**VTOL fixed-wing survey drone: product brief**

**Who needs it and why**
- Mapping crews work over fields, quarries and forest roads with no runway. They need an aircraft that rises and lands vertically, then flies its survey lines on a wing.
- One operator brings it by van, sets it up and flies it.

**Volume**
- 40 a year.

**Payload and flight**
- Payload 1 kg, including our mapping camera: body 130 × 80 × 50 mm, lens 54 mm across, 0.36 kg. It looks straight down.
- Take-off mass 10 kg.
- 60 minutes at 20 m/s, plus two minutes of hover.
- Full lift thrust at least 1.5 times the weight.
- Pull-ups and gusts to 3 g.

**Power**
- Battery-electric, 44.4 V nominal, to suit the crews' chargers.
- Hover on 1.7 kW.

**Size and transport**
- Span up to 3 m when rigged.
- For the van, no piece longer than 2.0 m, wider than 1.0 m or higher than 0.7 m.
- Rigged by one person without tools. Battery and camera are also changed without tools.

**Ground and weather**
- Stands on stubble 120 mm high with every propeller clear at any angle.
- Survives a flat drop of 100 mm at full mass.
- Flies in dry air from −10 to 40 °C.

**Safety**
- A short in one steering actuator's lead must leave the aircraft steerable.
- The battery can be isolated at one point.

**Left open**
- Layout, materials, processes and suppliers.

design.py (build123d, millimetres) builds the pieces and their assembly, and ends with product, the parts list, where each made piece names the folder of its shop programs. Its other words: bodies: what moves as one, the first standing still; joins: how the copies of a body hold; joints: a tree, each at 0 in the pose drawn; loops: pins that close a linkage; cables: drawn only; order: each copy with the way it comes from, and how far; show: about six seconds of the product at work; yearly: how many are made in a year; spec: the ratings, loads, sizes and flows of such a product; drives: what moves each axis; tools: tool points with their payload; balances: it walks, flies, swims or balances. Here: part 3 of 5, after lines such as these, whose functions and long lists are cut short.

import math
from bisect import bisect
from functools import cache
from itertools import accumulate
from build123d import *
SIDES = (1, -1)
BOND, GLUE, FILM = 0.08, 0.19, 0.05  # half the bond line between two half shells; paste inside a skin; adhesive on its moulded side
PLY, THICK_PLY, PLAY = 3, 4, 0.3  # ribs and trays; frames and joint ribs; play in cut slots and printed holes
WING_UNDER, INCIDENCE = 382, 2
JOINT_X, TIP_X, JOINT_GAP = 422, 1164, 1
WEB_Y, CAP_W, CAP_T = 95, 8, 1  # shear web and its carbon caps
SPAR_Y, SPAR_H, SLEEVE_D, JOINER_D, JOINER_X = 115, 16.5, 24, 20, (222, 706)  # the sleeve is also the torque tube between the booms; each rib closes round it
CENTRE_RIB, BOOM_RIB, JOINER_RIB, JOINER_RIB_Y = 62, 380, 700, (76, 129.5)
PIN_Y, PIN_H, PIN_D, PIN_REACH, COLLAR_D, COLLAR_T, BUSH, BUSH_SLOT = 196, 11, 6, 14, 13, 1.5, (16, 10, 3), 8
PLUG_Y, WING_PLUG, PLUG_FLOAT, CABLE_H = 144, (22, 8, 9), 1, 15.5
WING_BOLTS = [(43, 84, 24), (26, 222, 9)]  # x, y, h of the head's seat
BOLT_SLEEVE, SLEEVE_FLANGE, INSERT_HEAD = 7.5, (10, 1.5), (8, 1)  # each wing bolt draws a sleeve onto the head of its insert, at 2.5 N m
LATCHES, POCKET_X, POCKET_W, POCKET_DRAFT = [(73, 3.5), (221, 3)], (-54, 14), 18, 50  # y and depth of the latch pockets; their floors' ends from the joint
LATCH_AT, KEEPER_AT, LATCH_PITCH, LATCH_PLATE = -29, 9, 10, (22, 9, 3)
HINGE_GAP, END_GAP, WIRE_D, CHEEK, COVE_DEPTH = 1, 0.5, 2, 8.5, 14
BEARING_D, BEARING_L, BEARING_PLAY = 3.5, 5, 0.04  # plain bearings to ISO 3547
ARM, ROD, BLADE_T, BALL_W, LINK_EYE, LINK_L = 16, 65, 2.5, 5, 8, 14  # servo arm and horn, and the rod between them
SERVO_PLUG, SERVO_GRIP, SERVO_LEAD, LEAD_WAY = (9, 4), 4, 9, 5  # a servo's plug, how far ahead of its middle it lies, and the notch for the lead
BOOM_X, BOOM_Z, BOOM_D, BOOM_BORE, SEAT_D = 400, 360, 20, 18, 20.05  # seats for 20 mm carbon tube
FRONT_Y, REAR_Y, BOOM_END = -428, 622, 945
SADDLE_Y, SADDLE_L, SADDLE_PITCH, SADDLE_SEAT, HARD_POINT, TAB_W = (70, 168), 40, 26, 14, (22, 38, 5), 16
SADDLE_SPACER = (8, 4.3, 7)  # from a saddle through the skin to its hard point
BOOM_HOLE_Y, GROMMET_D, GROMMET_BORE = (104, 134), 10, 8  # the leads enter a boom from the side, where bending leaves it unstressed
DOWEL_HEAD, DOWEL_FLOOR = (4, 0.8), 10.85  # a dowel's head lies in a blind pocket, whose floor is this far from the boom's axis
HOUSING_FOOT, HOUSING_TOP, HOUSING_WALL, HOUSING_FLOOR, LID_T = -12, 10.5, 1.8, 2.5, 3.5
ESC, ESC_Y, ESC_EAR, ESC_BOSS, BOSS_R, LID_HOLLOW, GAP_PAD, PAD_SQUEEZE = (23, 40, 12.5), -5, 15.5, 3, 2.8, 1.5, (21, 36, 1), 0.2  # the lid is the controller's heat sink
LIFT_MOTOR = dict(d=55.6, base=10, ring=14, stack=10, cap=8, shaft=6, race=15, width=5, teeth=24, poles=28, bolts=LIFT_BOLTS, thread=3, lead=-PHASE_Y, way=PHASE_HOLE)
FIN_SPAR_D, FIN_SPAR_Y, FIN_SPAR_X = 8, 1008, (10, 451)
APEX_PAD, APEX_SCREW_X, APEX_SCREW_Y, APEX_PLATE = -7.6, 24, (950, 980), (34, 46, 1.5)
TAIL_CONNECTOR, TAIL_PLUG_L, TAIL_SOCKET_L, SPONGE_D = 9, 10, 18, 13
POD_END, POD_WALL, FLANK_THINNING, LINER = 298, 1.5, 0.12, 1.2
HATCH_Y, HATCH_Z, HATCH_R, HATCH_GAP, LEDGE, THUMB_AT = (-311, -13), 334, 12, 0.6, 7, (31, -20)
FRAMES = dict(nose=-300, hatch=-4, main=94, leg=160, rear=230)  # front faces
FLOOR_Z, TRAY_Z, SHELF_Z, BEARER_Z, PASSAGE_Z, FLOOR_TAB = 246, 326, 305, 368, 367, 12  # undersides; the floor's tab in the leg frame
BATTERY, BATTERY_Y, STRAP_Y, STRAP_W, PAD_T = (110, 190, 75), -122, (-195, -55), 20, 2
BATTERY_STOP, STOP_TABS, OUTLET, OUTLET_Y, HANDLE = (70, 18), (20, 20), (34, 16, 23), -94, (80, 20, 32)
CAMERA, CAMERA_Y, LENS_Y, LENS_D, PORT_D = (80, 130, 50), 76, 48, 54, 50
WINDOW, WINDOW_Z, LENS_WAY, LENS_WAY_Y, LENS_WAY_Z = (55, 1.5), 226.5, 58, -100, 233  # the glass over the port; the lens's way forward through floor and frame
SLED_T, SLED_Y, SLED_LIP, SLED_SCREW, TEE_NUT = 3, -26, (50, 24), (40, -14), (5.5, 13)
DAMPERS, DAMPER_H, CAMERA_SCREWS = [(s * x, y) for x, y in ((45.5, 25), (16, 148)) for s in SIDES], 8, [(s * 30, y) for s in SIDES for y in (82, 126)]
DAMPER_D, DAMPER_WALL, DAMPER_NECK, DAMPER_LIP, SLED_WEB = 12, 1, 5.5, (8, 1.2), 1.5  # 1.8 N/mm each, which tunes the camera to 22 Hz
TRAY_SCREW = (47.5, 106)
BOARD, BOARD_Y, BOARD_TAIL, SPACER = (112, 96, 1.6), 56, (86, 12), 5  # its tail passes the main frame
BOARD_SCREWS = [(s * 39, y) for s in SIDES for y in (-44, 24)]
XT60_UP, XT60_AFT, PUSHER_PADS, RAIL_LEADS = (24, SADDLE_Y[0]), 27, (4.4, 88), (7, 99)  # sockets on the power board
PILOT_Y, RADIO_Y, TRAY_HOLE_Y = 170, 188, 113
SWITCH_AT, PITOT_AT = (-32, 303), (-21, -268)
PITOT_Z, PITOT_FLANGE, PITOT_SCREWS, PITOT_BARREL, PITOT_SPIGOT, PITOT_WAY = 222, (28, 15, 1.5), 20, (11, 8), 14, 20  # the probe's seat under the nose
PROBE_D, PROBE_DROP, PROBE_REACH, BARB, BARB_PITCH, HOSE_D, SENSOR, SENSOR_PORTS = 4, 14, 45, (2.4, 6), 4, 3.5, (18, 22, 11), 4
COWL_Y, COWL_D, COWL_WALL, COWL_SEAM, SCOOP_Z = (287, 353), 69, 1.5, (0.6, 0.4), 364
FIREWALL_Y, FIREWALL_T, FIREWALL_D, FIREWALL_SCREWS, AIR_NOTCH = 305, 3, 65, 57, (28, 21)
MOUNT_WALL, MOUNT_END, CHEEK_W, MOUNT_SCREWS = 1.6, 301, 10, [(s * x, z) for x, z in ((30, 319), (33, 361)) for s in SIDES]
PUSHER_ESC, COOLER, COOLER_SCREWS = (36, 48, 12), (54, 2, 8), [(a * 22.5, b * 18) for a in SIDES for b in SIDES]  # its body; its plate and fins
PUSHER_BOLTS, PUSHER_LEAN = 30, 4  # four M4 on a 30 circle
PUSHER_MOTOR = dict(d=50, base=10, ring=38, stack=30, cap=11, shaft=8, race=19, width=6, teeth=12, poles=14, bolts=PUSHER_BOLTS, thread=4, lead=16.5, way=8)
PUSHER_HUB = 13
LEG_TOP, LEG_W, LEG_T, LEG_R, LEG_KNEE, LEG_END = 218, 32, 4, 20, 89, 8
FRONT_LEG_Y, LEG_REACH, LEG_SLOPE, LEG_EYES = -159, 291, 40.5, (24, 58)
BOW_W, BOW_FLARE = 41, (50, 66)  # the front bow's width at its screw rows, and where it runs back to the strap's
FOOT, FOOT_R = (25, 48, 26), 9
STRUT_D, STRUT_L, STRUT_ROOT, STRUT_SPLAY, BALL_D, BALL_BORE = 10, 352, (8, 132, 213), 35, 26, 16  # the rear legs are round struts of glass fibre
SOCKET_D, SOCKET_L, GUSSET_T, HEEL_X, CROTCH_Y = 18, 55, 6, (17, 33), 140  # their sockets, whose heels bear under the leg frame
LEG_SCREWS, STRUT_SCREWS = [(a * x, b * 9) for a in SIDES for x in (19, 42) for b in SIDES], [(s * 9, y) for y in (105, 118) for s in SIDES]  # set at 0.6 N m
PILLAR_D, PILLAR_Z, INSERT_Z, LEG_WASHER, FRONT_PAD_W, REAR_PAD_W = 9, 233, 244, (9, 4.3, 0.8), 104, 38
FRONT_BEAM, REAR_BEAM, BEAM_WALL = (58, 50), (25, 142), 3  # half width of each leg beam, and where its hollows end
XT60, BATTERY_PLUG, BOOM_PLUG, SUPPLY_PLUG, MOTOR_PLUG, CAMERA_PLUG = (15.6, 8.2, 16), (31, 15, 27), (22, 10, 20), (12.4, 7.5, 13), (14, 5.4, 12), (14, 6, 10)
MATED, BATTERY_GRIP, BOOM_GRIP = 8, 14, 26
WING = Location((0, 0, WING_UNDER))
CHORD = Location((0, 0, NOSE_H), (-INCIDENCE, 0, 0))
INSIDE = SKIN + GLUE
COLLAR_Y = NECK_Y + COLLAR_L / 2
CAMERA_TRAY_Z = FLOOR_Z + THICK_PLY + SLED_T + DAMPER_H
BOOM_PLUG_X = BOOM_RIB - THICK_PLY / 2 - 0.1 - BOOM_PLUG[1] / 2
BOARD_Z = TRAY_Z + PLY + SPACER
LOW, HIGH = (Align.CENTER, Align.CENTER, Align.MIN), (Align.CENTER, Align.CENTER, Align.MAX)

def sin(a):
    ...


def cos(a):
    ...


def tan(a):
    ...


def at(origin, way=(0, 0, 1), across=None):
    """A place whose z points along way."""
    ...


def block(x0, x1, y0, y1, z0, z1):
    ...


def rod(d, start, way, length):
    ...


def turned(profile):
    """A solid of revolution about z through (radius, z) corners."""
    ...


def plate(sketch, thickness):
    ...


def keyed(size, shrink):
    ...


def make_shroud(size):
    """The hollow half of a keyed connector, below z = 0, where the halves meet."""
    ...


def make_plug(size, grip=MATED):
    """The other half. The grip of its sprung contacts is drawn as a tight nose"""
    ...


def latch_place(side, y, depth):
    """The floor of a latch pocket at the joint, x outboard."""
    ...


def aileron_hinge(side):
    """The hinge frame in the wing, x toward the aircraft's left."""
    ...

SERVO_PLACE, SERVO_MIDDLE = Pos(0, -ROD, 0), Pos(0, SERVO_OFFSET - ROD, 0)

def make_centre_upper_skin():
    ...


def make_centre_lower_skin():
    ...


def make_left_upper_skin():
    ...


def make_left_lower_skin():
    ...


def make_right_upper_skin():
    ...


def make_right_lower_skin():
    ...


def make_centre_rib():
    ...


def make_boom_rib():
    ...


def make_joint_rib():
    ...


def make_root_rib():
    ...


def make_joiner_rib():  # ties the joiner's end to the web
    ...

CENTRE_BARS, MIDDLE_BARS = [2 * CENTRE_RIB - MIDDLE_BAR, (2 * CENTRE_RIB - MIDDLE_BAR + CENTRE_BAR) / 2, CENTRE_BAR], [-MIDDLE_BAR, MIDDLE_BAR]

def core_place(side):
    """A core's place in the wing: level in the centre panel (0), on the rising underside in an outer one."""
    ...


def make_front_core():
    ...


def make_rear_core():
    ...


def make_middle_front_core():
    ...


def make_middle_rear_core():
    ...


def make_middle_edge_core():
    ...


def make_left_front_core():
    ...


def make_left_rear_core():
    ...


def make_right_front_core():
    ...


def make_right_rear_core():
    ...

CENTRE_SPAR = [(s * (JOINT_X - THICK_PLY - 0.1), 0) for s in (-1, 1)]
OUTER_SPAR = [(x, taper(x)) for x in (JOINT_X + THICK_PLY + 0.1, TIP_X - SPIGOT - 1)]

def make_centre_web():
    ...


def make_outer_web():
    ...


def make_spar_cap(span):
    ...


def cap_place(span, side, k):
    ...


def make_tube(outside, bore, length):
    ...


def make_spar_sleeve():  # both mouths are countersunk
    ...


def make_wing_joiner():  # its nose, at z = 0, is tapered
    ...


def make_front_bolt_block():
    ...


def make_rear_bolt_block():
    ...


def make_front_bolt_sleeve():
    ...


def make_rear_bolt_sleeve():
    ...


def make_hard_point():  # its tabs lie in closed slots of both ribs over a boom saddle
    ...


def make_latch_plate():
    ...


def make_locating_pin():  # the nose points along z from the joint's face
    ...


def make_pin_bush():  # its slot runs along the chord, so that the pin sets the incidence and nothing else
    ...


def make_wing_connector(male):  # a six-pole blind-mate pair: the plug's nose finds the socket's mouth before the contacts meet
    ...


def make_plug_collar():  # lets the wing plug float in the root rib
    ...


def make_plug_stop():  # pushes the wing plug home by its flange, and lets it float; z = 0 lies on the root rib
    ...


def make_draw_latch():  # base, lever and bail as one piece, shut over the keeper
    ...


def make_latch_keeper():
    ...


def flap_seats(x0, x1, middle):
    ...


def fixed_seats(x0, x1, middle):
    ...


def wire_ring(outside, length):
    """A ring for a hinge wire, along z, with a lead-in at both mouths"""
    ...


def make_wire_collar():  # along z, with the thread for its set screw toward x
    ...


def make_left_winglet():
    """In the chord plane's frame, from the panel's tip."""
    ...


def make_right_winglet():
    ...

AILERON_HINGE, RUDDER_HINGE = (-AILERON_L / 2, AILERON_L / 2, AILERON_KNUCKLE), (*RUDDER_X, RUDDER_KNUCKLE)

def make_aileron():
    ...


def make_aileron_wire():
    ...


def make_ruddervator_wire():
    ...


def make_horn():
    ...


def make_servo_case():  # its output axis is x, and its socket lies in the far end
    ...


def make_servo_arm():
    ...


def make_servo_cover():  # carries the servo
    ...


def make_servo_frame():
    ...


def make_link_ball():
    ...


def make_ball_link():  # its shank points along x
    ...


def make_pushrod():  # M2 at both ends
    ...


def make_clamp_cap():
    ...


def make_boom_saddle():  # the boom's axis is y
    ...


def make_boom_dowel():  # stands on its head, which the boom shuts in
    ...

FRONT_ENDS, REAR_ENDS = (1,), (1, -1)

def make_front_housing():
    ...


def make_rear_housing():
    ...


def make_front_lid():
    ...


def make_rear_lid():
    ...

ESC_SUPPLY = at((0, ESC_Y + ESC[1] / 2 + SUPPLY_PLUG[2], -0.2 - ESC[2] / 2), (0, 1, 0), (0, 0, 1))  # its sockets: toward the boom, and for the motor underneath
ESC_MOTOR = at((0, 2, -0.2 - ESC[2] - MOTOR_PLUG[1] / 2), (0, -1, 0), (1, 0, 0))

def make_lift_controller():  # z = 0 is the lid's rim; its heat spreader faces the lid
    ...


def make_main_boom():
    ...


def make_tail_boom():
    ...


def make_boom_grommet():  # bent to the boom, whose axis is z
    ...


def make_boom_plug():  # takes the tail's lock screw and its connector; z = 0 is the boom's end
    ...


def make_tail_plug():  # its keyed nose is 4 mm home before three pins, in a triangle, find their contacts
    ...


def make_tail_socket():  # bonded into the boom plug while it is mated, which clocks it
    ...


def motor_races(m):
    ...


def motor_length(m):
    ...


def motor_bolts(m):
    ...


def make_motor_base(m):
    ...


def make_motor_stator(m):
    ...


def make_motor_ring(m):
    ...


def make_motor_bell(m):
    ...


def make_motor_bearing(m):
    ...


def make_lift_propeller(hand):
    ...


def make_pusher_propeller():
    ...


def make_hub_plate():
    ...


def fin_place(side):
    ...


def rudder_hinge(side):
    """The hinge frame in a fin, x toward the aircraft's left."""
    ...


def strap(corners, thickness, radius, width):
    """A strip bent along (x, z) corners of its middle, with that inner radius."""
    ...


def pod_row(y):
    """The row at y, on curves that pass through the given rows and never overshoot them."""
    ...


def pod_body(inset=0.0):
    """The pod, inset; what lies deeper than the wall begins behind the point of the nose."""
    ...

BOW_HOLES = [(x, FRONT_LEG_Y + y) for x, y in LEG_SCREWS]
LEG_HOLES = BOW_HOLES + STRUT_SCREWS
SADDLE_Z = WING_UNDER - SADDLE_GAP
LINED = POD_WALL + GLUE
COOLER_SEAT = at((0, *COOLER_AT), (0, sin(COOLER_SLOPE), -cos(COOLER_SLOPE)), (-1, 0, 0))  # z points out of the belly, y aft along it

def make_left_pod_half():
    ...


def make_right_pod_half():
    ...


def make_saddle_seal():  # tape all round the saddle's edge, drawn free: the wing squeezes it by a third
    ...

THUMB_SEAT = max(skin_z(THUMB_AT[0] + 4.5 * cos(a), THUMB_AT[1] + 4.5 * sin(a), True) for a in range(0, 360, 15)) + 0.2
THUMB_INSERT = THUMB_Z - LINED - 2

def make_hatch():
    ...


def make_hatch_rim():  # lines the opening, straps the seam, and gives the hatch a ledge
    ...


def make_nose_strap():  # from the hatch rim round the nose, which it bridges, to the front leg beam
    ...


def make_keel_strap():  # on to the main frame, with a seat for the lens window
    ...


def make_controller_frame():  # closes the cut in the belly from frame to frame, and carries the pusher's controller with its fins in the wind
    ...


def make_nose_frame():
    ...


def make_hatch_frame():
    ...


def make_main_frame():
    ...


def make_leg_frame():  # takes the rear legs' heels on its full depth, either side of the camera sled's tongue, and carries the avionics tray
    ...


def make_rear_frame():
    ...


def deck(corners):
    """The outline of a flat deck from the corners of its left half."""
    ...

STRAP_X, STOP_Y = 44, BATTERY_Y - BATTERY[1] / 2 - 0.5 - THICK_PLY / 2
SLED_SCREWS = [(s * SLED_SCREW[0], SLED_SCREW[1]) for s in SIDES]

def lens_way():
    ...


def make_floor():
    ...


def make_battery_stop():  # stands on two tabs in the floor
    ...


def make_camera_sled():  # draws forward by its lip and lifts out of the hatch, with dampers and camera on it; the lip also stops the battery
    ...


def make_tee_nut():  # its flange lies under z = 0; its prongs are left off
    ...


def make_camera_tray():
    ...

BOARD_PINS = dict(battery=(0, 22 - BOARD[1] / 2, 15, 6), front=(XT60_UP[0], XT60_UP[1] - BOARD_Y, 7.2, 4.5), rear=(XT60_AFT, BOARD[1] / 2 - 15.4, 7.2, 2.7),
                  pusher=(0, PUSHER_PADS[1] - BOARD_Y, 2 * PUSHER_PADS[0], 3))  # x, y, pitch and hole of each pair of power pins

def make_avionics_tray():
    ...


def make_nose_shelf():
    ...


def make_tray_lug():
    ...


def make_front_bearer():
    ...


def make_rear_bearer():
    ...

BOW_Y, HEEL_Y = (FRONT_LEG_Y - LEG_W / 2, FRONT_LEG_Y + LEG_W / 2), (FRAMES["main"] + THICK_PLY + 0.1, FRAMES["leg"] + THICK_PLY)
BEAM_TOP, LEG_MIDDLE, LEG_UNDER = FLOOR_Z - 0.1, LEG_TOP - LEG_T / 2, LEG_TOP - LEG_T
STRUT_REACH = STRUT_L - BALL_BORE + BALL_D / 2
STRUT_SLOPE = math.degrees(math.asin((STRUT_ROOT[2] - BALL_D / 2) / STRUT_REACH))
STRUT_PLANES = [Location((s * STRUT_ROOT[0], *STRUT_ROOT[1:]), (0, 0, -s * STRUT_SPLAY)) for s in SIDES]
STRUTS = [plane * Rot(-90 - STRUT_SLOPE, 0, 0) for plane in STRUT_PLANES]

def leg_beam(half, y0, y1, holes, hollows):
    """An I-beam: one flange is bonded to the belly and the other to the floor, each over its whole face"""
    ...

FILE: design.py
def leg_pad(blank, holes, seat):
    """A seat for the legs under the round belly. Its pillars pass the skin, so that the screws clamp on flat seats in the beam"""
    with BuildPart() as pad:
        add(blank)
        add(pod_body(-FILM), mode=Mode.SUBTRACT)
        with Locations(*[(x, y, seat) for x, y in holes]):
            Cylinder(PILLAR_D / 2, PILLAR_Z - seat, align=LOW)
            Cylinder(2.25, PILLAR_Z - seat, align=LOW, mode=Mode.SUBTRACT)
    return pad.part


def make_front_leg_beam():
    half, reach = FRONT_BEAM
    return leg_beam(half, *BOW_Y, BOW_HOLES, [(-reach, reach, *sorted((FRONT_LEG_Y + s * BEAM_WALL, FRONT_LEG_Y + s * LEG_W))) for s in SIDES])


def make_rear_leg_beam():  # its ends are bonded to the main frame and the leg frame
    half, end = REAR_BEAM
    return leg_beam(half, HEEL_Y[0], FRAMES["leg"] - 0.1, STRUT_SCREWS, [(*sorted((s * BEAM_WALL, s * 2 * half)), HEEL_Y[0] + BEAM_WALL, end) for s in SIDES])


def make_front_leg_pad():
    return leg_pad(block(-FRONT_PAD_W / 2, FRONT_PAD_W / 2, *BOW_Y, LEG_TOP, FLOOR_Z), BOW_HOLES, LEG_TOP)


def make_rear_leg_pad():  # a fork with a socket under each heel
    seat, half, r, bore = LEG_UNDER + LEG_WASHER[2], REAR_PAD_W / 2, SOCKET_D / 2, (STRUT_D + PLAY) / 2
    mouth, top = Vector(cos(STRUT_SLOPE), -sin(STRUT_SLOPE)) * SOCKET_L, Vector(sin(STRUT_SLOPE), cos(STRUT_SLOPE)) * (r - 1)
    with BuildPart() as fork:
        with BuildSketch(Plane.XY.offset(seat)):
            add(deck([(half, HEEL_Y[0]), (half, STRUT_ROOT[1] - r), (HEEL_X[1], HEEL_Y[1]), (HEEL_X[0], HEEL_Y[1]), (1, CROTCH_Y)]))
        extrude(amount=FLOOR_Z - seat, dir=(0, 0, 1))
        with BuildSketch(*[plane * Plane.YZ.location for plane in STRUT_PLANES]):
            Polygon((0, 0), mouth, mouth + top, (HEEL_Y[1] - STRUT_ROOT[1], 2 * r), (0, 2 * r), align=None)
        extrude(amount=GUSSET_T / 2, both=True)
        with Locations(*STRUTS):
            add(turned([(0, -4), (r - 4, -4), (r, 0), (r, SOCKET_L - 1), (r - 1, SOCKET_L), (0, SOCKET_L)]))
            add(turned([(0, 0), (bore, 0), (bore, SOCKET_L - 0.8), (bore + 0.8, SOCKET_L), (0, SOCKET_L)]), mode=Mode.SUBTRACT)
    return leg_pad(fork.part, STRUT_SCREWS, seat)


def bow_line():
    """The (x, z) corners of the front bow's middle, from toe to toe."""
    left = [(LEG_KNEE, LEG_MIDDLE), (LEG_REACH, LEG_MIDDLE - (LEG_REACH - LEG_KNEE) * tan(LEG_SLOPE)), (LEG_REACH, LEG_END)]
    return [(-x, z) for x, z in left[::-1]] + left


def make_front_leg():  # both legs are one bow, which carries their moment across the pod
    with BuildPart() as spring:
        add(strap(bow_line(), LEG_T, LEG_R, LEG_W))
        add(Pos(0, 0, LEG_UNDER) * plate(deck([(BOW_FLARE[0], -BOW_W / 2), (BOW_FLARE[1], -LEG_W / 2), (BOW_FLARE[1], LEG_W / 2), (BOW_FLARE[0], BOW_W / 2)]), LEG_T))
        with Locations(*[(x, y, LEG_MIDDLE) for x, y in LEG_SCREWS]):
            Cylinder(2.25, 2 * LEG_T, mode=Mode.SUBTRACT)
        with Locations(*[Location((s * LEG_KNEE, 0, LEG_MIDDLE), (0, s * LEG_SLOPE, 0)) * Pos(s * along, 0, 0) for s in SIDES for along in LEG_EYES]):
            Cylinder(2, 2 * LEG_T, mode=Mode.SUBTRACT)
    return spring.part


def make_rear_leg():  # along z from its socket's floor
    with BuildPart() as strut:
        Cylinder(STRUT_D / 2, STRUT_L, align=LOW)
        chamfer(strut.edges().filter_by(GeomType.CIRCLE), 0.5)
    return strut.part


def make_ball_foot():
    with BuildPart() as ball:
        Sphere(BALL_D / 2)
        with Locations((0, 0, -BALL_D / 2)):
            Cylinder(STRUT_D / 2 + 0.05, BALL_BORE, align=LOW, mode=Mode.SUBTRACT)
    return ball.part

def make_foot():
    with BuildPart() as foot:
        with BuildSketch():
            SlotOverall(FOOT[1], FOOT[0], rotation=90)
        extrude(amount=FOOT[2])
        fillet(foot.edges().filter_by(Axis.Z, reverse=True), FOOT_R)
        with Locations((0, 0, LEG_END)):
            Box(LEG_T + 0.1, LEG_W + 0.1, FOOT[2], align=LOW, mode=Mode.SUBTRACT)
    return foot.part


FIREWALL_HOLES = [(FIREWALL_SCREWS / 2 * cos(a), FIREWALL_SCREWS / 2 * sin(a)) for a in range(45, 360, 90)]


def cheeks(grown=0.0):
    """The two uprights that take the firewall's screws, in (x, z) about the pusher's axis."""
    reach = FIREWALL_HOLES[0][0]
    with BuildSketch() as pair:
        with GridLocations(2 * reach, 0, 2, 1):
            SlotCenterToCenter(2 * reach, CHEEK_W + 2 * grown, rotation=90)
        Circle(COWL_D / 2 - COWL_WALL - 0.1 + grown / 4, mode=Mode.INTERSECT)
    return pair.sketch


def make_motor_mount():  # lines the tail cone from the rear frame, to which it is screwed, to the firewall
    front = FRAMES["rear"] + THICK_PLY
    with BuildPart() as room:  # a flange and four bosses stand in it
        add(pod_body(LINED + MOUNT_WALL))
        with Locations(*[(s * 37, front, BOOM_Z) for s in SIDES]):
            Box(22, 6, 120, mode=Mode.SUBTRACT)
        add([rod(8, (x, front, z), (0, 1, 0), 7) for x, z in MOUNT_SCREWS], mode=Mode.SUBTRACT)
    with BuildPart() as mount:
        add(pod_body(LINED - BOND) & block(-60, 60, front, MOUNT_END, 280, SADDLE_Z - 0.5))
        add(room.part, mode=Mode.SUBTRACT)
        extrude(Plane((0, FIREWALL_Y, BOOM_Z), (1, 0, 0), (0, -1, 0)) * cheeks(), amount=FIREWALL_Y - POD_END - 0.5)
        add([rod(4, (x, front, z), (0, 1, 0), 5.5) for x, z in MOUNT_SCREWS], mode=Mode.SUBTRACT)
        add([rod(4, (x, FIREWALL_Y, BOOM_Z + z), (0, -1, 0), FIREWALL_Y - POD_END - 0.5) for x, z in FIREWALL_HOLES], mode=Mode.SUBTRACT)
    return mount.part


def make_cowl():  # a fairing; its axis is y through the origin
    r, bore = COWL_D / 2, COWL_D / 2 - COWL_WALL
    with BuildPart() as cowl:
        with BuildSketch() as wall:
            Polygon((bore, COWL_Y[0]), (r, COWL_Y[0]), (r, COWL_Y[1] - 6), (r - 0.6, COWL_Y[1]), (bore - 0.3, COWL_Y[1]), (bore, COWL_Y[1] - 6), align=None)
            fillet(wall.vertices().group_by(Axis.Y)[0], 0.6)
        revolve(axis=Axis.Y)
        with Locations((0, sum(COWL_Y) / 2, r - COWL_SEAM[1])):  # the seam along its crown
            Box(COWL_SEAM[0], COWL_Y[1] - COWL_Y[0] + 2, COWL_WALL, align=LOW, mode=Mode.SUBTRACT)
        add(rod(2 * bore + 1, (0, COWL_Y[0] + 0.6, 0), (0, 1, 0), POD_END - COWL_Y[0] - 0.6) & block(-r, r, 0, 400, -r, SCOOP_Z - BOOM_Z))
        add(Pos(0, 0, -BOOM_Z) * pod_body(-FILM), mode=Mode.SUBTRACT)
        extrude(Plane.XZ.offset(-COWL_Y[0]) * cheeks(PLAY), amount=COWL_Y[0] - POD_END - 1, mode=Mode.SUBTRACT)  # passes over the motor mount
    return cowl.part


def make_firewall():
    with BuildSketch() as outline:
        Circle(FIREWALL_D / 2)
        Circle(6, mode=Mode.SUBTRACT)
        with Locations(*FIREWALL_HOLES):
            Circle(1.7, mode=Mode.SUBTRACT)
        with Locations(*motor_bolts(PUSHER_MOTOR)):
            Circle(2.25, mode=Mode.SUBTRACT)
        with Locations((0, PUSHER_MOTOR["lead"])):
            Circle(GROMMET_D / 2, mode=Mode.SUBTRACT)
        with Locations((0, -AIR_NOTCH[1])):  # takes the scoop's air to the motor
            RectangleRounded(AIR_NOTCH[0], 20, 3, align=(Align.CENTER, Align.MAX), mode=Mode.SUBTRACT)
        with PolarLocations(27.5, 2):
            SlotOverall(18, 4, rotation=90, mode=Mode.SUBTRACT)
    return plate(outline.sketch, FIREWALL_T)


def make_grommet():
    bore, seat = GROMMET_BORE / 2, GROMMET_D / 2
    return turned([(bore, FIREWALL_T - 0.2), (seat, FIREWALL_T - 0.2), (seat, 0), (seat + 1.5, 0), (seat + 1.5, -1.2), (bore + 0.6, -1.2), (bore, -0.6)])


def make_unit(width, length, height, radius=2.0):
    with BuildPart() as unit:
        with BuildSketch():
            RectangleRounded(width, length, radius)
        extrude(amount=height)
    return unit.part


def make_battery():
    with BuildPart() as pack:
        Box(*BATTERY, align=LOW)
        fillet(pack.edges().filter_by(Axis.Y), 6)
        with Locations((0, OUTLET_Y - BATTERY_Y, BATTERY[2])):  # its leads leave aft from here, away from the compass
            Box(*OUTLET, align=LOW)
        with BuildSketch(Plane.XZ):  # the lifting loop
            with Locations((0, BATTERY[2])):
                RectangleRounded(HANDLE[0] + 3, 2 * HANDLE[2] + 3, 21.5)
                RectangleRounded(HANDLE[0], 2 * HANDLE[2], 20, mode=Mode.SUBTRACT)
        extrude(amount=HANDLE[1] / 2, both=True)
    return pack.part


def make_battery_pad():
    with BuildSketch() as outline:
        with Locations((0, BATTERY_Y - 4)):
            RectangleRounded(2 * STRAP_X - 6, BATTERY[1] - 18, 4)
        add(lens_way(), mode=Mode.SUBTRACT)
    return plate(outline.sketch, PAD_T)


def make_battery_strap():  # round the pack and through the floor; z = 0 is the floor's top
    half, top = BATTERY[0] / 2, PAD_T + BATTERY[2]
    inner = [(STRAP_X - 1.5, -THICK_PLY), (STRAP_X - 1.5, PAD_T), (half - 3.5, PAD_T), (half, PAD_T + 3.5), (half, top - 3.5), (half - 3.5, top)]
    outer = [(STRAP_X - 0.3, -THICK_PLY - 1.2), (STRAP_X - 0.3, PAD_T - 1.2), (half - 3, PAD_T - 1.2), (half + 1.2, PAD_T + 3), (half + 1.2, top - 3), (half - 3, top + 1.2)]
    with BuildPart() as band:
        with BuildSketch(Plane.XZ):
            add(deck(outer))
            add(deck(inner), mode=Mode.SUBTRACT)
        extrude(amount=STRAP_W / 2, both=True)
    return band.part


LENS_L = 30
CAMERA_SOCKET = at((20, CAMERA_Y - CAMERA[1] / 2, CAMERA[2] - 15), (0, -1, 0), (1, 0, 0))


def make_camera():  # stands on z = 0, with the lens below
    with BuildPart() as camera:
        with Locations((0, CAMERA_Y)):
            Box(*CAMERA, align=LOW)
        fillet(camera.edges().filter_by(Axis.Z), 6)
        with Locations((0, LENS_Y, 0)):
            Cylinder(LENS_D / 2, LENS_L, align=HIGH)
        with Locations((0, LENS_Y, -LENS_L)):
            Cone(22, 16, 3, align=LOW, mode=Mode.SUBTRACT)
        with Locations(*CAMERA_SCREWS):
            Cylinder(1.5, 7, align=LOW, mode=Mode.SUBTRACT)
        extrude(CAMERA_SOCKET * keyed(CAMERA_PLUG, 0.8), amount=-MATED - 0.2, mode=Mode.SUBTRACT)
    return camera.part


def make_damper():  # a hollow ball, whose lips button into the sled and the tray; z = 0 lies on the sled
    neck, (lip, thick) = DAMPER_NECK / 2, (DAMPER_LIP[0] / 2, DAMPER_LIP[1])
    low, high = -SLED_WEB, DAMPER_H + PLY
    with BuildPart() as ball:
        add(turned([(0, low - thick), (neck, low - thick), (lip, low - thick / 3), (lip, low), (neck, low), (neck, high), (lip, high), (lip, high + thick / 3), (neck, high + thick), (0, high + thick)]))
        for wall, mode in ((0, Mode.ADD), (DAMPER_WALL, Mode.SUBTRACT)):
            add(Pos(0, 0, DAMPER_H / 2) * Solid.make_sphere(DAMPER_D / 2 - wall) & rod(2 * DAMPER_D, (0, 0, wall), (0, 0, 1), DAMPER_H - 2 * wall), mode=mode)
        Cylinder(neck - DAMPER_WALL, 4 * DAMPER_H, mode=Mode.SUBTRACT)
    return ball.part


PILOT, CUBE, PILOT_PAD = (44, 95, 12), (38, 38, 20), 3


def make_autopilot():
    with BuildPart() as pilot:
        add(make_unit(*PILOT, 3))
        add(Pos(0, 25, PILOT[2]) * make_unit(*CUBE, 4))
        with Locations((0, -21, PILOT[2])):
            with GridLocations(24, 9.5, 2, 5):
                Box(12, 4.5, 2, align=HIGH, mode=Mode.SUBTRACT)
    return pilot.part


def make_autopilot_pad():
    with BuildSketch() as outline:
        RectangleRounded(PILOT[0] - 4, PILOT[1] - 6, 4)
        with GridLocations(0, 40, 1, 2):
            RectangleRounded(20, 28, 4, mode=Mode.SUBTRACT)
    return plate(outline.sketch, PILOT_PAD)


COOLER_SUPPLY = at((0, -8, -PUSHER_ESC[2] - SUPPLY_PLUG[2]), (0, 0, -1), (1, 0, 0))  # the pusher controller's sockets, on its inner face
COOLER_MOTOR = at((0, 15, -PUSHER_ESC[2] - MOTOR_PLUG[1] / 2), (0, 1, 0), (1, 0, 0))


def make_pusher_controller():  # its body lies below z = 0, its plate and fins above
    side, thickness, fins = COOLER
    with BuildPart() as esc:
        Box(*PUSHER_ESC, align=HIGH)
        with BuildSketch():
            RectangleRounded(side, side, 4)
            with Locations(*COOLER_SCREWS):
                Circle(1.7, mode=Mode.SUBTRACT)
        extrude(amount=thickness)
        with Locations((0, 0, thickness)):
            with GridLocations(4.6, 0, 8, 1):
                Box(1.4, side, fins, align=LOW)
        add([COOLER_SUPPLY * make_shroud(SUPPLY_PLUG), COOLER_MOTOR * make_shroud(MOTOR_PLUG)])
    return esc.part


def make_window():
    with BuildPart() as glass:
        Cylinder(WINDOW[0] / 2, WINDOW[1], align=LOW)
    return glass.part


def make_satellite_receiver():
    with BuildPart() as puck:
        Cylinder(23, 13, align=LOW)
        fillet(puck.edges().sort_by(Axis.Z)[-1], 5)
    return puck.part


def make_power_board():
    half, end, step = BOARD[0] / 2, BOARD[1] / 2, BOARD[1] / 2 - BOARD_TAIL[1]
    with BuildSketch() as outline:
        add(deck([(half, -end), (half, step), (BOARD_TAIL[0] / 2, step), (BOARD_TAIL[0] / 2, end)]))
        fillet(outline.vertices(), 3)
        with Locations(*BOARD_SCREWS):
            Circle(1.6, mode=Mode.SUBTRACT)
        for x, y, pitch, d in BOARD_PINS.values():
            with Locations(*[(s * x + k * pitch / 2, y) for s in SIDES for k in SIDES]):
                Circle(d / 2, mode=Mode.SUBTRACT)
    return plate(outline.sketch, BOARD[2])


def make_arming_switch():  # z = 0 is the skin's outside
    with BuildPart() as switch:
        with Locations((0, 0, -LINED)):
            Box(13, 8, 11, align=HIGH)
            Cylinder(3, LINED + 3, align=LOW)
    return switch.part


def make_switch_boot():  # with the switch's lever inside, thrown toward x
    with BuildPart() as boot:
        with BuildSketch():
            RegularPolygon(5, 6)
        extrude(amount=3.6)
        with Locations(Location((0, 0, 3), (0, 38, 0))):
            Cone(3.4, 2.6, 11, align=LOW)
            with Locations((0, 0, 11)):
                Sphere(2.8)
        Cylinder(3, 3.1, align=LOW, mode=Mode.SUBTRACT)
    return boot.part


PITOT_HOLES, BARBS = [(s * PITOT_SCREWS / 2, 0) for s in SIDES], [s * BARB_PITCH / 2 for s in SIDES]  # total pressure, then static


def make_pitot_boss():  # a flat seat for the probe; its spigot passes the skin, and its bore the probe's two hoses
    with BuildPart() as boss:
        with BuildSketch(Plane((*PITOT_AT, PITOT_Z))):
            SlotOverall(PITOT_FLANGE[0] + 2, PITOT_FLANGE[1] + 2)
        extrude(amount=FLOOR_Z - PITOT_Z)
        add(pod_body(-FILM), mode=Mode.SUBTRACT)
        with Locations((*PITOT_AT, PITOT_Z)):
            Cylinder(PITOT_SPIGOT / 2, PITOT_BARREL[1] + 4, align=LOW)
            Cylinder((PITOT_BARREL[0] + PLAY) / 2, 30, align=LOW, mode=Mode.SUBTRACT)
            Cone(PITOT_BARREL[0] / 2 + 0.7, PITOT_BARREL[0] / 2, 0.7, align=LOW, mode=Mode.SUBTRACT)
            with Locations(*PITOT_HOLES):
                Cylinder(0.85, 6, align=LOW, mode=Mode.SUBTRACT)
    return boss.part


def make_barb():
    r, length = BARB[0] / 2, BARB[1]
    return turned([(0.6, 0), (r - 0.2, 0), (r - 0.2, length - 2.5), (r, length - 2.5), (r - 0.3, length), (0.6, length)])


def probe_way(outside, bore, top, reach):
    """A tube down the probe's mast from top, and forward to reach."""
    with BuildPart() as tube:
        with BuildLine() as path:
            FilletPolyline((BARBS[0], 0, top), (BARBS[0], 0, -PROBE_DROP), (BARBS[0], -reach, -PROBE_DROP), radius=2 * PROBE_D)
        with BuildSketch(Plane((BARBS[0], 0, top))):
            Circle(outside / 2)
            if bore:
                Circle(bore / 2, mode=Mode.SUBTRACT)
        sweep(path=path.line)
    return tube.part


def make_pitot_tube():  # z = 0 is the flange's seat. The bore leads from the tip to one barb, the jacket from four side holes to the other
    top, ports = PITOT_BARREL[1], PROBE_REACH - 4 * PROBE_D
    with BuildPart() as pitot:
        with BuildSketch():
            SlotOverall(*PITOT_FLANGE[:2])
            with Locations(*PITOT_HOLES):
                Circle(1.2, mode=Mode.SUBTRACT)
        extrude(amount=-PITOT_FLANGE[2])
        Cylinder(PITOT_BARREL[0] / 2, top, align=LOW)
        add(probe_way(PROBE_D, 0, 0, PROBE_REACH))
        chamfer(pitot.faces().sort_by(Axis.Y)[0].edges(), 1)
        with Locations(*[(x, 0, top) for x in BARBS]):
            add(make_barb())
        add([probe_way(1.2, 0, top, PROBE_REACH), probe_way(PROBE_D - 0.8, 2, top / 2, ports + 1)], mode=Mode.SUBTRACT)
        add([rod(1.2, (BARBS[1], 0, top), (0, 0, -1), top - 1), rod(0.8, (BARBS[1], 0, 2), (1, 0, 0), BARB_PITCH - 1.2)], mode=Mode.SUBTRACT)
        with Locations(at((BARBS[0], -ports, -PROBE_DROP), (0, 1, 0))):
            with PolarLocations(PROBE_D / 2, 4, 45):
                Cylinder(0.3, 1.6, rotation=(0, 90, 0), mode=Mode.SUBTRACT)
    return pitot.part


def make_airspeed_sensor():  # its two barbs point up at the hatch
    with BuildPart() as sensor:
        add(make_unit(*SENSOR))
        with Locations(*[(x, SENSOR_PORTS, SENSOR[2]) for x in BARBS]):
            add(make_barb())
    return sensor.part


# ---------------------------------------------------------------- standard parts
def make_screw(d, length, head_d, head_h, key, domed=False):
    with BuildPart() as screw:
        crown = [(head_d / 2, 0.15 * head_h), (0.42 * head_d, 0.55 * head_h), (0.27 * head_d, head_h)] if domed else [(head_d / 2, 0.9 * head_h), (0.45 * head_d, head_h)]
        add(turned([(0, -length), (0.38 * d, -length), (d / 2, 0.12 * d - length), (d / 2, 0), (head_d / 2, 0), *crown, (0, head_h)]))
        if key:
            with BuildSketch(Plane.XY.offset(head_h)):
                RegularPolygon(key / 2, 6, major_radius=False)
            extrude(amount=-0.55 * head_h, mode=Mode.SUBTRACT)
    return screw.part


@cache
def make_cap_screw(d, length):
    head, key = {2: (3.8, 1.5), 2.5: (4.5, 2), 3: (5.5, 2.5), 5: (8.5, 4)}[d]
    return make_screw(d, length, head, d, key)


@cache
def make_button_screw(d, length):
    return make_screw(d, length, *{2.5: (4.7, 1.4, 1.5), 3: (5.7, 1.65, 2), 4: (7.6, 2.2, 2.5)}[d], domed=True)


@cache
def make_thumb_screw(d, length, collar):  # a knurled head, 4 d across, on a collar
    return turned([(0, -length), (0.38 * d, -length), (d / 2, 0.12 * d - length), (d / 2, 0), (d, 0), (d, collar), (2 * d, collar), (2 * d, collar + d), (2 * d - 0.4, collar + d + 0.4), (0, collar + d + 0.4)])


@cache
def make_set_screw(d, length):  # z = 0 is its top
    with BuildPart() as screw:
        add(turned([(0, -length), (0.38 * d, -length), (d / 2, 0.12 * d - length), (d / 2, 0), (0, 0)]))
        with BuildSketch():
            RegularPolygon(0.225 * d, 6, major_radius=False)
        extrude(amount=-0.4 * d, mode=Mode.SUBTRACT)
    return screw.part


@cache
def make_tapping_screw(d, length):
    head, high = {2.2: (4.2, 1.83), 2.9: (5.5, 2.41)}[d]
    with BuildPart() as screw:
        add(turned([(0, -length), (0.1 * d, -length), (d / 2, 0.8 * d - length), (d / 2, 0), (head / 2, 0), (head / 2, 0.58 * high), (head / 3, high), (0, high)]))
        with Locations((0, 0, high)):
            for turn in (0, 90):
                Box(head / 2, 0.5, high / 2, rotation=(0, 0, turn), align=HIGH, mode=Mode.SUBTRACT)
    return screw.part


@cache
def make_nut(d, flats, height, collar=0.0):
    with BuildPart() as nut:
        with BuildSketch():
            RegularPolygon(flats / 2, 6, major_radius=False)
        extrude(amount=height)
        if collar:
            with Locations((0, 0, height)):
                Cone(0.47 * flats, 0.4 * flats, collar, align=LOW)
        Cylinder(d / 2, 4 * height, mode=Mode.SUBTRACT)
    return nut.part


@cache
def make_insert(d, length):
    return turned([(d / 2, 0), (d / 2, -length), (d / 2 + 0.5, -length), (d / 2 + 0.5, 0)])


@cache
def make_headed_insert(d, length):  # its head stands on z = 0
    head, high = INSERT_HEAD[0] / 2, INSERT_HEAD[1]
    return turned([(d / 2, high), (d / 2, -length), (d / 2 + 0.5, -length), (d / 2 + 0.5, 0), (head, 0), (head, high)])


# ---------------------------------------------------------------- places
FLIP = Rot(180, 0, 0)
UP, DOWN, AFT, FORE = (0, 0, 1), (0, 0, -1), (0, 1, 0), (0, -1, 0)
SKINS = WING * CHORD
LATCH_PLACES = [WING * latch_place(s, *latch) for s in SIDES for latch in LATCHES]
SADDLES = [Location((s * BOOM_X, y, BOOM_Z)) for s in SIDES for y in SADDLE_Y]
UNITS = [Location((s * BOOM_X, y, BOOM_Z), (0, 0, turn)) for y, turn in ((FRONT_Y, 0), (REAR_Y, 180)) for s in SIDES]
UNIT_ENDS = [FRONT_ENDS, FRONT_ENDS, REAR_ENDS, REAR_ENDS]
CAPS = [saddle * FLIP for saddle in SADDLES] + [unit * Pos(0, end * COLLAR_Y, 0) for unit, ends in zip(UNITS, UNIT_ENDS) for end in ends]
MOTORS = [unit * Pos(0, 0, HOUSING_FOOT) * FLIP for unit in UNITS]
HUBS = [motor * Pos(0, 0, motor_length(LIFT_MOTOR)) for motor in MOTORS]
FIREWALL = at((0, FIREWALL_Y, BOOM_Z), AFT, (1, 0, 0))
PUSHER = FIREWALL * Pos(0, 0, FIREWALL_T)
PUSHER_SEAT = PUSHER * Pos(0, 0, motor_length(PUSHER_MOTOR)) * Rot(0, 0, 90 - PUSHER_LEAN)
HINGES = [WING * aileron_hinge(s) for s in SIDES] + [fin_place(s) * rudder_hinge(s) for s in SIDES]
HANDS = [-1, 1, 1, -1]  # the side of its horn on which each servo lies
BAYS = [hinge * SERVO_MIDDLE * Rot(0, 0, 90 - 90 * hand) for hinge, hand in zip(HINGES, HANDS)]
SERVOS = [hinge * SERVO_PLACE * Rot(0, 90 - 90 * hand, 0) for hinge, hand in zip(HINGES, HANDS)]
EYES = [hinge * at((-hand * (BLADE_T + BALL_W) / 2, y, -ARM), (-hand, 0, 0), (0, way, 0)) for hinge, hand in zip(HINGES, HANDS) for y, way in ((-ROD, 1), (0, -1))]
APEX_SCREWS = [fin_place(s) * Pos(s * APEX_SCREW_X, y, APEX_PAD) * FLIP for s in SIDES for y in APEX_SCREW_Y]
BOARD_TOP = BOARD_Z + BOARD[2]
XT60_PLACES = [at((s * XT60_UP[0], XT60_UP[1], BOARD_TOP + XT60[2]), UP, (s, 0, 0)) for s in SIDES] + [at((s * XT60_AFT, BOARD_Y + BOARD[1] / 2, BOARD_TOP + XT60[1] / 2), AFT, (-1, 0, 0)) for s in SIDES]
INLET = at((0, BOARD_Y - BOARD[1] / 2, BOARD_TOP + BATTERY_PLUG[1] / 2), FORE, (-1, 0, 0))  # in each power connector the plus pole lies toward its x
BOOM_SOCKETS = [at((s * BOOM_PLUG_X, y, WING_UNDER), DOWN, AFT) for s in SIDES for y in SADDLE_Y]
BOOM_AXES = [at((s * BOOM_X, 0, BOOM_Z), AFT, (0, 0, s)) for s in SIDES]
LID_PLACES = [unit * Pos(0, 0, HOUSING_TOP) for unit in UNITS]
SUPPLY_PLACES = [place * ESC_SUPPLY for place in LID_PLACES] + [COOLER_SEAT * COOLER_SUPPLY]
MOTOR_PLACES = [place * ESC_MOTOR for place in LID_PLACES] + [COOLER_SEAT * COOLER_MOTOR]
DOWELS = [cap * Pos(0, 0, -DOWEL_FLOOR) for cap in CAPS[1:len(SADDLES):2] + CAPS[len(SADDLES):]]
HINGE_LINES = [(hinge, s, sizes) for hinge, s, sizes in zip(HINGES, (1, 1, 1, -1), [AILERON_HINGE] * 2 + [RUDDER_HINGE] * 2)]
BEARINGS = [hinge * at((s * x, 0, 0), (s * way, 0, 0), AFT) for hinge, s, sizes in HINGE_LINES for x, way in flap_seats(*sizes) + fixed_seats(*sizes)]
WIRE_COLLARS = [hinge * at((s * (sizes[2] + END_GAP + BEARING_L + 0.1), 0, 0), (s, 0, 0), DOWN) for hinge, s, sizes in HINGE_LINES]
CAMERA_PLACE = Location((0, 0, CAMERA_TRAY_Z + PLY))
SWITCH = at((-pod_row(SWITCH_AT[0])[0], *SWITCH_AT), (-1, 0, 0), FORE)
FLOOR_TOP, TRAY_TOP = FLOOR_Z + THICK_PLY, TRAY_Z + PLY
RADIO, RECEIVER, AIRSPEED, SATELLITE = (0, RADIO_Y, TRAY_Z), (17, -240, FLOOR_TOP), (PITOT_AT[0], -240, FLOOR_TOP), (0, -271, SHELF_Z + PLY)
PITOT = Location((*PITOT_AT, PITOT_Z))


def rib_place(x, thickness):
    return WING * Location(Plane.YZ.offset(x - thickness / 2))


def upright(y, thickness, side=1):
    """For a plate drawn in (x, z) whose middle is at y."""
    return at((0, y + side * thickness / 2, 0), (0, -side, 0), (side, 0, 0))


def at_joint(side, y, h, way=1):
    return WING * at((side * JOINT_X, y, h), (side * way, 0, 0), AFT)


CENTRE_CORES = [WING * core_place(0) * Pos(x, 0, 0) for x in (0, -CENTRE_BARS[0] - CENTRE_BARS[-1])]


if __name__ == "__main__":
    centre_rib, boom_rib, joint_rib, root_rib, outer_web = make_centre_rib(), make_boom_rib(), make_joint_rib(), make_root_rib(), make_outer_web()
    joiner_rib, front_core, rear_core, plug_collar, boom_grommet = make_joiner_rib(), make_front_core(), make_rear_core(), make_plug_collar(), make_boom_grommet()
    centre_cap, outer_cap, joiner = make_spar_cap(CENTRE_SPAR), make_spar_cap(OUTER_SPAR), make_wing_joiner()
    hard_point, latch_plate, pin, bush = make_hard_point(), make_latch_plate(), make_locating_pin(), make_pin_bush()
    wing_socket, wing_plug, latch, keeper = make_wing_connector(False), make_wing_connector(True), make_draw_latch(), make_latch_keeper()
    aileron, aileron_wire, rudder_wire, horn, servo_frame = make_aileron(), make_aileron_wire(), make_ruddervator_wire(), make_horn(), make_servo_frame()
    servo_case, servo_arm, servo_cover, ball, link, pushrod = make_servo_case(), make_servo_arm(), make_servo_cover(), make_link_ball(), make_ball_link(), make_pushrod()
    saddle, clamp_cap, main_boom, tail_boom, boom_plug = make_boom_saddle(), make_clamp_cap(), make_main_boom(), make_tail_boom(), make_boom_plug()
    front_housing, rear_housing, front_lid, rear_lid, controller = make_front_housing(), make_rear_housing(), make_front_lid(), make_rear_lid(), make_lift_controller()
    base, stator, ring, bell, bearing = [make(LIFT_MOTOR) for make in (make_motor_base, make_motor_stator, make_motor_ring, make_motor_bell, make_motor_bearing)]
    clockwise, anticlockwise, hub_plate, pusher_bearing = make_lift_propeller(-1), make_lift_propeller(1), make_hub_plate(), make_motor_bearing(PUSHER_MOTOR)
    fin_spar, tail_socket, tail_plug = make_tube(FIN_SPAR_D, FIN_SPAR_D - 2, FIN_SPAR_X[1] - FIN_SPAR_X[0]), make_tail_socket(), make_tail_plug()
    rear_leg, foot, lug, band, damper, spacer = make_rear_leg(), make_foot(), make_tray_lug(), make_battery_strap(), make_damper(), make_tube(6, 3.2, SPACER)
    feed_socket, feed_plug, boom_socket, wing_lead = make_plug(XT60), make_shroud(XT60), make_shroud(BOOM_PLUG), make_plug(BOOM_PLUG, BOOM_GRIP)
    supply_plug, motor_plug, sponge, tee_nut = make_plug(SUPPLY_PLUG), make_plug(MOTOR_PLUG), make_tube(SPONGE_D, TAIL_CONNECTOR + 0.05, TAIL_PLUG_L), make_tee_nut()
    hinge_bearing, wire_collar, servo_plug, plug_stop = wire_ring(BEARING_D, BEARING_L), make_wire_collar(), make_plug(SERVO_PLUG, SERVO_GRIP), make_plug_stop()
    front_sleeve, rear_sleeve, saddle_spacer, dowel = make_front_bolt_sleeve(), make_rear_bolt_sleeve(), make_tube(*SADDLE_SPACER), make_boom_dowel()
    ball_foot, leg_washer, gap_pad = make_ball_foot(), make_tube(*LEG_WASHER), make_unit(*GAP_PAD, 1)
    small_tapper, m3_nut = make_tapping_screw(2.2, 6.5), make_nut(3, 5.5, 2.4, 1.6)
    assembly = Compound(children=[
        Location() * make_left_pod_half(),  # Left pod half-1
        Location() * make_right_pod_half(),  # Right pod half-1
        Location() * make_hatch(),  # Hatch-1
        Location() * make_hatch_rim(),  # Hatch rim-1
        Location((*THUMB_AT, THUMB_INSERT)) * make_insert(3, 4),  # Hatch insert-1
        Location((*THUMB_AT, THUMB_INSERT)) * make_tube(6, 3, 0.6),  # Retaining washer-1
        Location((*THUMB_AT, THUMB_SEAT)) * make_thumb_screw(3, 10, 2.5),  # Thumb screw-1
        Location() * make_nose_strap(),  # Nose strap-1
        Location() * make_keel_strap(),  # Keel strap-1
        Location((0, LENS_Y, WINDOW_Z)) * make_window(),  # Lens window-1
        upright(FRAMES["nose"] + THICK_PLY / 2, THICK_PLY) * make_nose_frame(),  # Nose frame-1
        upright(FRAMES["hatch"] + THICK_PLY / 2, THICK_PLY) * make_hatch_frame(),  # Hatch frame-1
        upright(FRAMES["main"] + THICK_PLY / 2, THICK_PLY) * make_main_frame(),  # Main frame-1
        upright(FRAMES["leg"] + THICK_PLY / 2, THICK_PLY) * make_leg_frame(),  # Leg frame-1
        upright(FRAMES["rear"] + THICK_PLY / 2, THICK_PLY) * make_rear_frame(),  # Rear frame-1

        Location((0, 0, FLOOR_Z)) * make_floor(),  # Floor-1
        Pos(0, 0, FLOOR_TOP) * upright(STOP_Y, THICK_PLY) * make_battery_stop(),  # Battery stop-1
        Location((0, 0, SHELF_Z)) * make_nose_shelf(),  # Nose shelf-1
        Location() * make_front_bearer(),  # Front bearer-1
        Location() * make_rear_bearer(),  # Rear bearer-1
        *[Location((s * x, y, SADDLE_Z)) * make_headed_insert(5, 9) for x, y, _ in WING_BOLTS for s in SIDES],  # Wing insert
        Location() * make_saddle_seal(),  # Saddle seal-1
        *[Location((s * TRAY_SCREW[0], TRAY_SCREW[1], TRAY_Z)) * lug for s in SIDES],  # Tray lug
        Location() * make_front_leg_beam(),  # Front leg beam-1
        Location() * make_rear_leg_beam(),  # Rear leg beam-1
        Location() * make_front_leg_pad(),  # Front leg pad-1
        Location() * make_rear_leg_pad(),  # Rear leg pad-1
        *[Location((x, y, INSERT_Z)) * make_insert(4, 8) for x, y in LEG_HOLES],  # Leg insert
        Location((0, FRONT_LEG_Y, 0)) * make_front_leg(),  # Front leg-1
        *[Location((s * LEG_REACH, FRONT_LEG_Y, 0)) * foot for s in SIDES],  # Foot
        *[place * rear_leg for place in STRUTS],  # Rear leg
        *[place * Pos(0, 0, STRUT_REACH) * ball_foot for place in STRUTS],  # Ball foot
        *[Location((x, y, LEG_UNDER)) * leg_washer for x, y in STRUT_SCREWS],  # Leg washer
        *[Location((x, y, LEG_UNDER)) * FLIP * make_button_screw(4, 30) for x, y in LEG_HOLES],  # Leg screw
        Location((0, 0, BOOM_Z)) * make_cowl(),  # Cowl-1
        Location() * make_motor_mount(),  # Motor mount-1
        *[at((x, FRAMES["rear"] + THICK_PLY, z), FORE) * make_insert(3, 4) for x, z in MOUNT_SCREWS],  # Mount insert
        *[at((x, FRAMES["rear"], z), FORE) * make_button_screw(3, 8) for x, z in MOUNT_SCREWS],  # Mount screw
        *[FIREWALL * Pos(x, y, 0) * make_insert(3, 4) for x, y in FIREWALL_HOLES],  # Firewall insert
        FIREWALL * make_firewall(),  # Firewall-1
        FIREWALL * Pos(0, PUSHER_MOTOR["lead"], 0) * make_grommet(),  # Grommet-1
        *[PUSHER * Pos(x, y, 0) * make_cap_screw(3, 8) for x, y in FIREWALL_HOLES],  # Firewall screw
        *[FIREWALL * Pos(x, y, 0) * FLIP * make_button_screw(4, 10) for x, y in motor_bolts(PUSHER_MOTOR)],  # Pusher screw
        PUSHER * make_motor_base(PUSHER_MOTOR),  # Pusher motor base-1
        PUSHER * make_motor_stator(PUSHER_MOTOR),  # Pusher stator-1
        *[PUSHER * Pos(0, 0, z) * pusher_bearing for z in motor_races(PUSHER_MOTOR)],  # Pusher bearing
        PUSHER * make_motor_ring(PUSHER_MOTOR),  # Pusher magnet ring-1
        PUSHER * make_motor_bell(PUSHER_MOTOR),  # Pusher bell-1
        PUSHER_SEAT * make_pusher_propeller(),  # Pusher propeller-1
        PUSHER_SEAT * Pos(0, 0, PUSHER_HUB) * make_tube(16, 8.4, 1.6),  # Propeller washer-1
        PUSHER_SEAT * Pos(0, 0, PUSHER_HUB + 1.6) * make_nut(8, 13, 6.8, 2.4),  # Propeller nut-1
        Location((0, 0, FLOOR_TOP)) * make_battery_pad(),  # Battery pad-1
        Location((0, BATTERY_Y, FLOOR_TOP + PAD_T)) * make_battery(),  # Battery-1
        *[Location((0, y, FLOOR_TOP)) * band for y in STRAP_Y],  # Battery strap
        Location((0, 0, FLOOR_TOP)) * make_camera_sled(),  # Camera sled-1
        *[Location((x, y, FLOOR_Z)) * tee_nut for x, y in SLED_SCREWS],  # Tee nut
        *[Location((x, y, FLOOR_TOP + SLED_T)) * make_thumb_screw(4, 8, 5) for x, y in SLED_SCREWS],  # Sled screw
        *[Location((x, y, FLOOR_TOP + SLED_T)) * damper for x, y in DAMPERS],  # Camera damper
        Location((0, 0, CAMERA_TRAY_Z)) * make_camera_tray(),  # Camera tray-1
        CAMERA_PLACE * make_camera(),  # Camera-1
        CAMERA_PLACE * CAMERA_SOCKET * make_plug(CAMERA_PLUG),  # Camera plug-1
        *[Location((x, y, CAMERA_TRAY_Z)) * FLIP * make_button_screw(3, 8) for x, y in CAMERA_SCREWS],  # Camera screw
        Location((0, 0, TRAY_Z)) * make_avionics_tray(),  # Avionics tray-1
        *[Location((s * TRAY_SCREW[0], TRAY_SCREW[1], TRAY_TOP)) * make_tapping_screw(2.9, 9.5) for s in SIDES],  # Tray screw
        Location((0, BOARD_Y, BOARD_Z)) * make_power_board(),  # Power board-1
        *[Location((x, BOARD_Y + y, TRAY_TOP)) * spacer for x, y in BOARD_SCREWS],  # Board spacer
        *[Location((x, BOARD_Y + y, BOARD_TOP)) * make_button_screw(3, 16) for x, y in BOARD_SCREWS],  # Board screw
        *[Location((x, BOARD_Y + y, TRAY_Z)) * FLIP * m3_nut for x, y in BOARD_SCREWS],  # Board nut
        INLET * make_shroud(BATTERY_PLUG),  # Battery socket-1
        INLET * make_plug(BATTERY_PLUG, BATTERY_GRIP),  # Battery plug-1
        *[place * Pos(0, 0, -MATED) * FLIP * feed_socket for place in XT60_PLACES],  # Feed socket
        *[place * Pos(0, 0, -MATED) * FLIP * feed_plug for place in XT60_PLACES],  # Feed plug
        Location((0, PILOT_Y, TRAY_TOP)) * make_autopilot_pad(),  # Autopilot pad-1
        Location((0, PILOT_Y, TRAY_TOP + PILOT_PAD)) * make_autopilot(),  # Autopilot-1
        Location() * make_controller_frame(),  # Controller frame-1
        *[COOLER_SEAT * Pos(x, y, 0) * make_insert(3, 4) for x, y in COOLER_SCREWS],  # Controller insert
        COOLER_SEAT * make_pusher_controller(),  # Pusher controller-1
        *[COOLER_SEAT * Pos(x, y, COOLER[1]) * make_button_screw(3, 6) for x, y in COOLER_SCREWS],  # Pusher controller screw
        *[place * supply_plug for place in SUPPLY_PLACES],  # Controller plug
        *[place * motor_plug for place in MOTOR_PLACES],  # Motor plug
        Location(SATELLITE) * make_satellite_receiver(),  # Satellite receiver-1
        Location(RADIO) * FLIP * make_unit(28, 46, 11),  # Telemetry radio-1
        Location(RECEIVER) * make_unit(26, 16, 8),  # Control receiver-1
        Location(AIRSPEED) * make_airspeed_sensor(),  # Airspeed sensor-1
        Location() * make_pitot_boss(),  # Pitot boss-1
        PITOT * make_pitot_tube(),  # Pitot tube-1
        *[PITOT * Pos(x, y, -PITOT_FLANGE[2]) * FLIP * small_tapper for x, y in PITOT_HOLES],  # Pitot screw
        SWITCH * make_arming_switch(),  # Arming switch-1
        SWITCH * make_switch_boot(),  # Switch boot-1
        SKINS * make_centre_upper_skin(),  # Centre upper skin-1
        SKINS * make_centre_lower_skin(),  # Centre lower skin-1
        *[rib_place(s * CENTRE_RIB, PLY) * centre_rib for s in SIDES],  # Centre rib
        *[rib_place(s * BOOM_RIB, THICK_PLY) * boom_rib for s in SIDES],  # Boom rib
        *[rib_place(s * (JOINT_X - THICK_PLY / 2), THICK_PLY) * joint_rib for s in SIDES],  # Joint rib
        WING * upright(WEB_Y, PLY) * make_centre_web(),  # Centre web-1
        *[WING * cap_place(CENTRE_SPAR, 1, k) * centre_cap for k in (0, 1)],  # Centre spar cap
        WING * at((0.2 - JOINT_X, SPAR_Y, SPAR_H), (1, 0, 0)) * make_spar_sleeve(),  # Spar sleeve-1
        *[place * front_core for place in CENTRE_CORES],  # Front core
        *[place * rear_core for place in CENTRE_CORES],  # Rear core
        CENTRE_CORES[0] * make_middle_front_core(),  # Middle front core-1
        CENTRE_CORES[0] * make_middle_rear_core(),  # Middle rear core-1
        CENTRE_CORES[0] * make_middle_edge_core(),  # Middle edge core-1
        WING * Pos(0, WING_BOLTS[0][1], 0) * make_front_bolt_block(),  # Front bolt block-1
        WING * Pos(0, WING_BOLTS[1][1], 0) * make_rear_bolt_block(),  # Rear bolt block-1
        *[WING * Pos(s * WING_BOLTS[0][0], WING_BOLTS[0][1], 0) * front_sleeve for s in SIDES],  # Front bolt sleeve
        *[WING * Pos(s * WING_BOLTS[1][0], WING_BOLTS[1][1], 0) * rear_sleeve for s in SIDES],  # Rear bolt sleeve
        *[WING * Pos(s * WING_BOLTS[0][0], *WING_BOLTS[0][1:]) * make_cap_screw(5, 35) for s in SIDES],  # Front wing bolt
        *[WING * Pos(s * WING_BOLTS[1][0], *WING_BOLTS[1][1:]) * make_cap_screw(5, 20) for s in SIDES],  # Rear wing bolt
        *[place * Pos(0, 0, WING_UNDER - BOOM_Z + SADDLE_SPACER[2]) * hard_point for place in SADDLES],  # Hard point
        *[place * Pos(0, k * SADDLE_PITCH / 2, WING_UNDER - BOOM_Z) * saddle_spacer for place in SADDLES for k in SIDES],  # Saddle spacer
        *[at_joint(s, PIN_Y, PIN_H, -1) * bush for s in SIDES],  # Pin bush
        *[at_joint(s, PLUG_Y, CABLE_H) * wing_socket for s in SIDES],  # Wing socket
        *[place * boom_socket for place in BOOM_SOCKETS],  # Boom lead socket
        *[place * wing_lead for place in BOOM_SOCKETS],  # Boom lead plug
        *[place * Location((x, 0, -INSIDE - LATCH_PLATE[2]), (0, 0, turn)) * latch_plate for x, turn in ((LATCH_AT, 0), (KEEPER_AT, 90)) for place in LATCH_PLACES],  # Latch plate
        *[place * latch for place in LATCH_PLACES],  # Draw latch
        *[place * keeper for place in LATCH_PLACES],  # Latch keeper
        *[place * Pos(LATCH_AT + k * LATCH_PITCH / 2, 0, 1) * make_button_screw(2.5, 6) for place in LATCH_PLACES for k in SIDES],  # Latch screw
        *[place * Pos(KEEPER_AT, k * LATCH_PITCH / 2, 1) * make_button_screw(2.5, 6) for place in LATCH_PLACES for k in SIDES],  # Keeper screw
        SKINS * make_left_upper_skin(),  # Left upper skin-1
        SKINS * make_left_lower_skin(),  # Left lower skin-1
        SKINS * make_right_upper_skin(),  # Right upper skin-1
        SKINS * make_right_lower_skin(),  # Right lower skin-1
        SKINS * Pos(TIP_X, 0, 0) * make_left_winglet(),  # Left winglet-1
        SKINS * Pos(-TIP_X, 0, 0) * make_right_winglet(),  # Right winglet-1
        *[rib_place(s * (JOINT_X + THICK_PLY / 2), THICK_PLY) * root_rib for s in SIDES],  # Root rib
        *[rib_place(s * JOINER_RIB, PLY) * joiner_rib for s in SIDES],  # Joiner rib
        WING * core_place(1) * make_left_front_core(),  # Left front core-1
        WING * core_place(1) * make_left_rear_core(),  # Left rear core-1
        WING * core_place(-1) * make_right_front_core(),  # Right front core-1
        WING * core_place(-1) * make_right_rear_core(),  # Right rear core-1
        *[WING * upright(WEB_Y, PLY, s) * outer_web for s in SIDES],  # Outer web
        *[WING * cap_place(OUTER_SPAR, s, k) * outer_cap for s in SIDES for k in (0, 1)],  # Outer spar cap
        *[WING * at((s * JOINER_X[0], SPAR_Y, SPAR_H), (s, 0, 0)) * joiner for s in SIDES],  # Wing joiner
        *[at_joint(s, PIN_Y, PIN_H, -1) * pin for s in SIDES],  # Locating pin
        *[at_joint(s, PLUG_Y, CABLE_H, -1) * wing_plug for s in SIDES],  # Wing plug
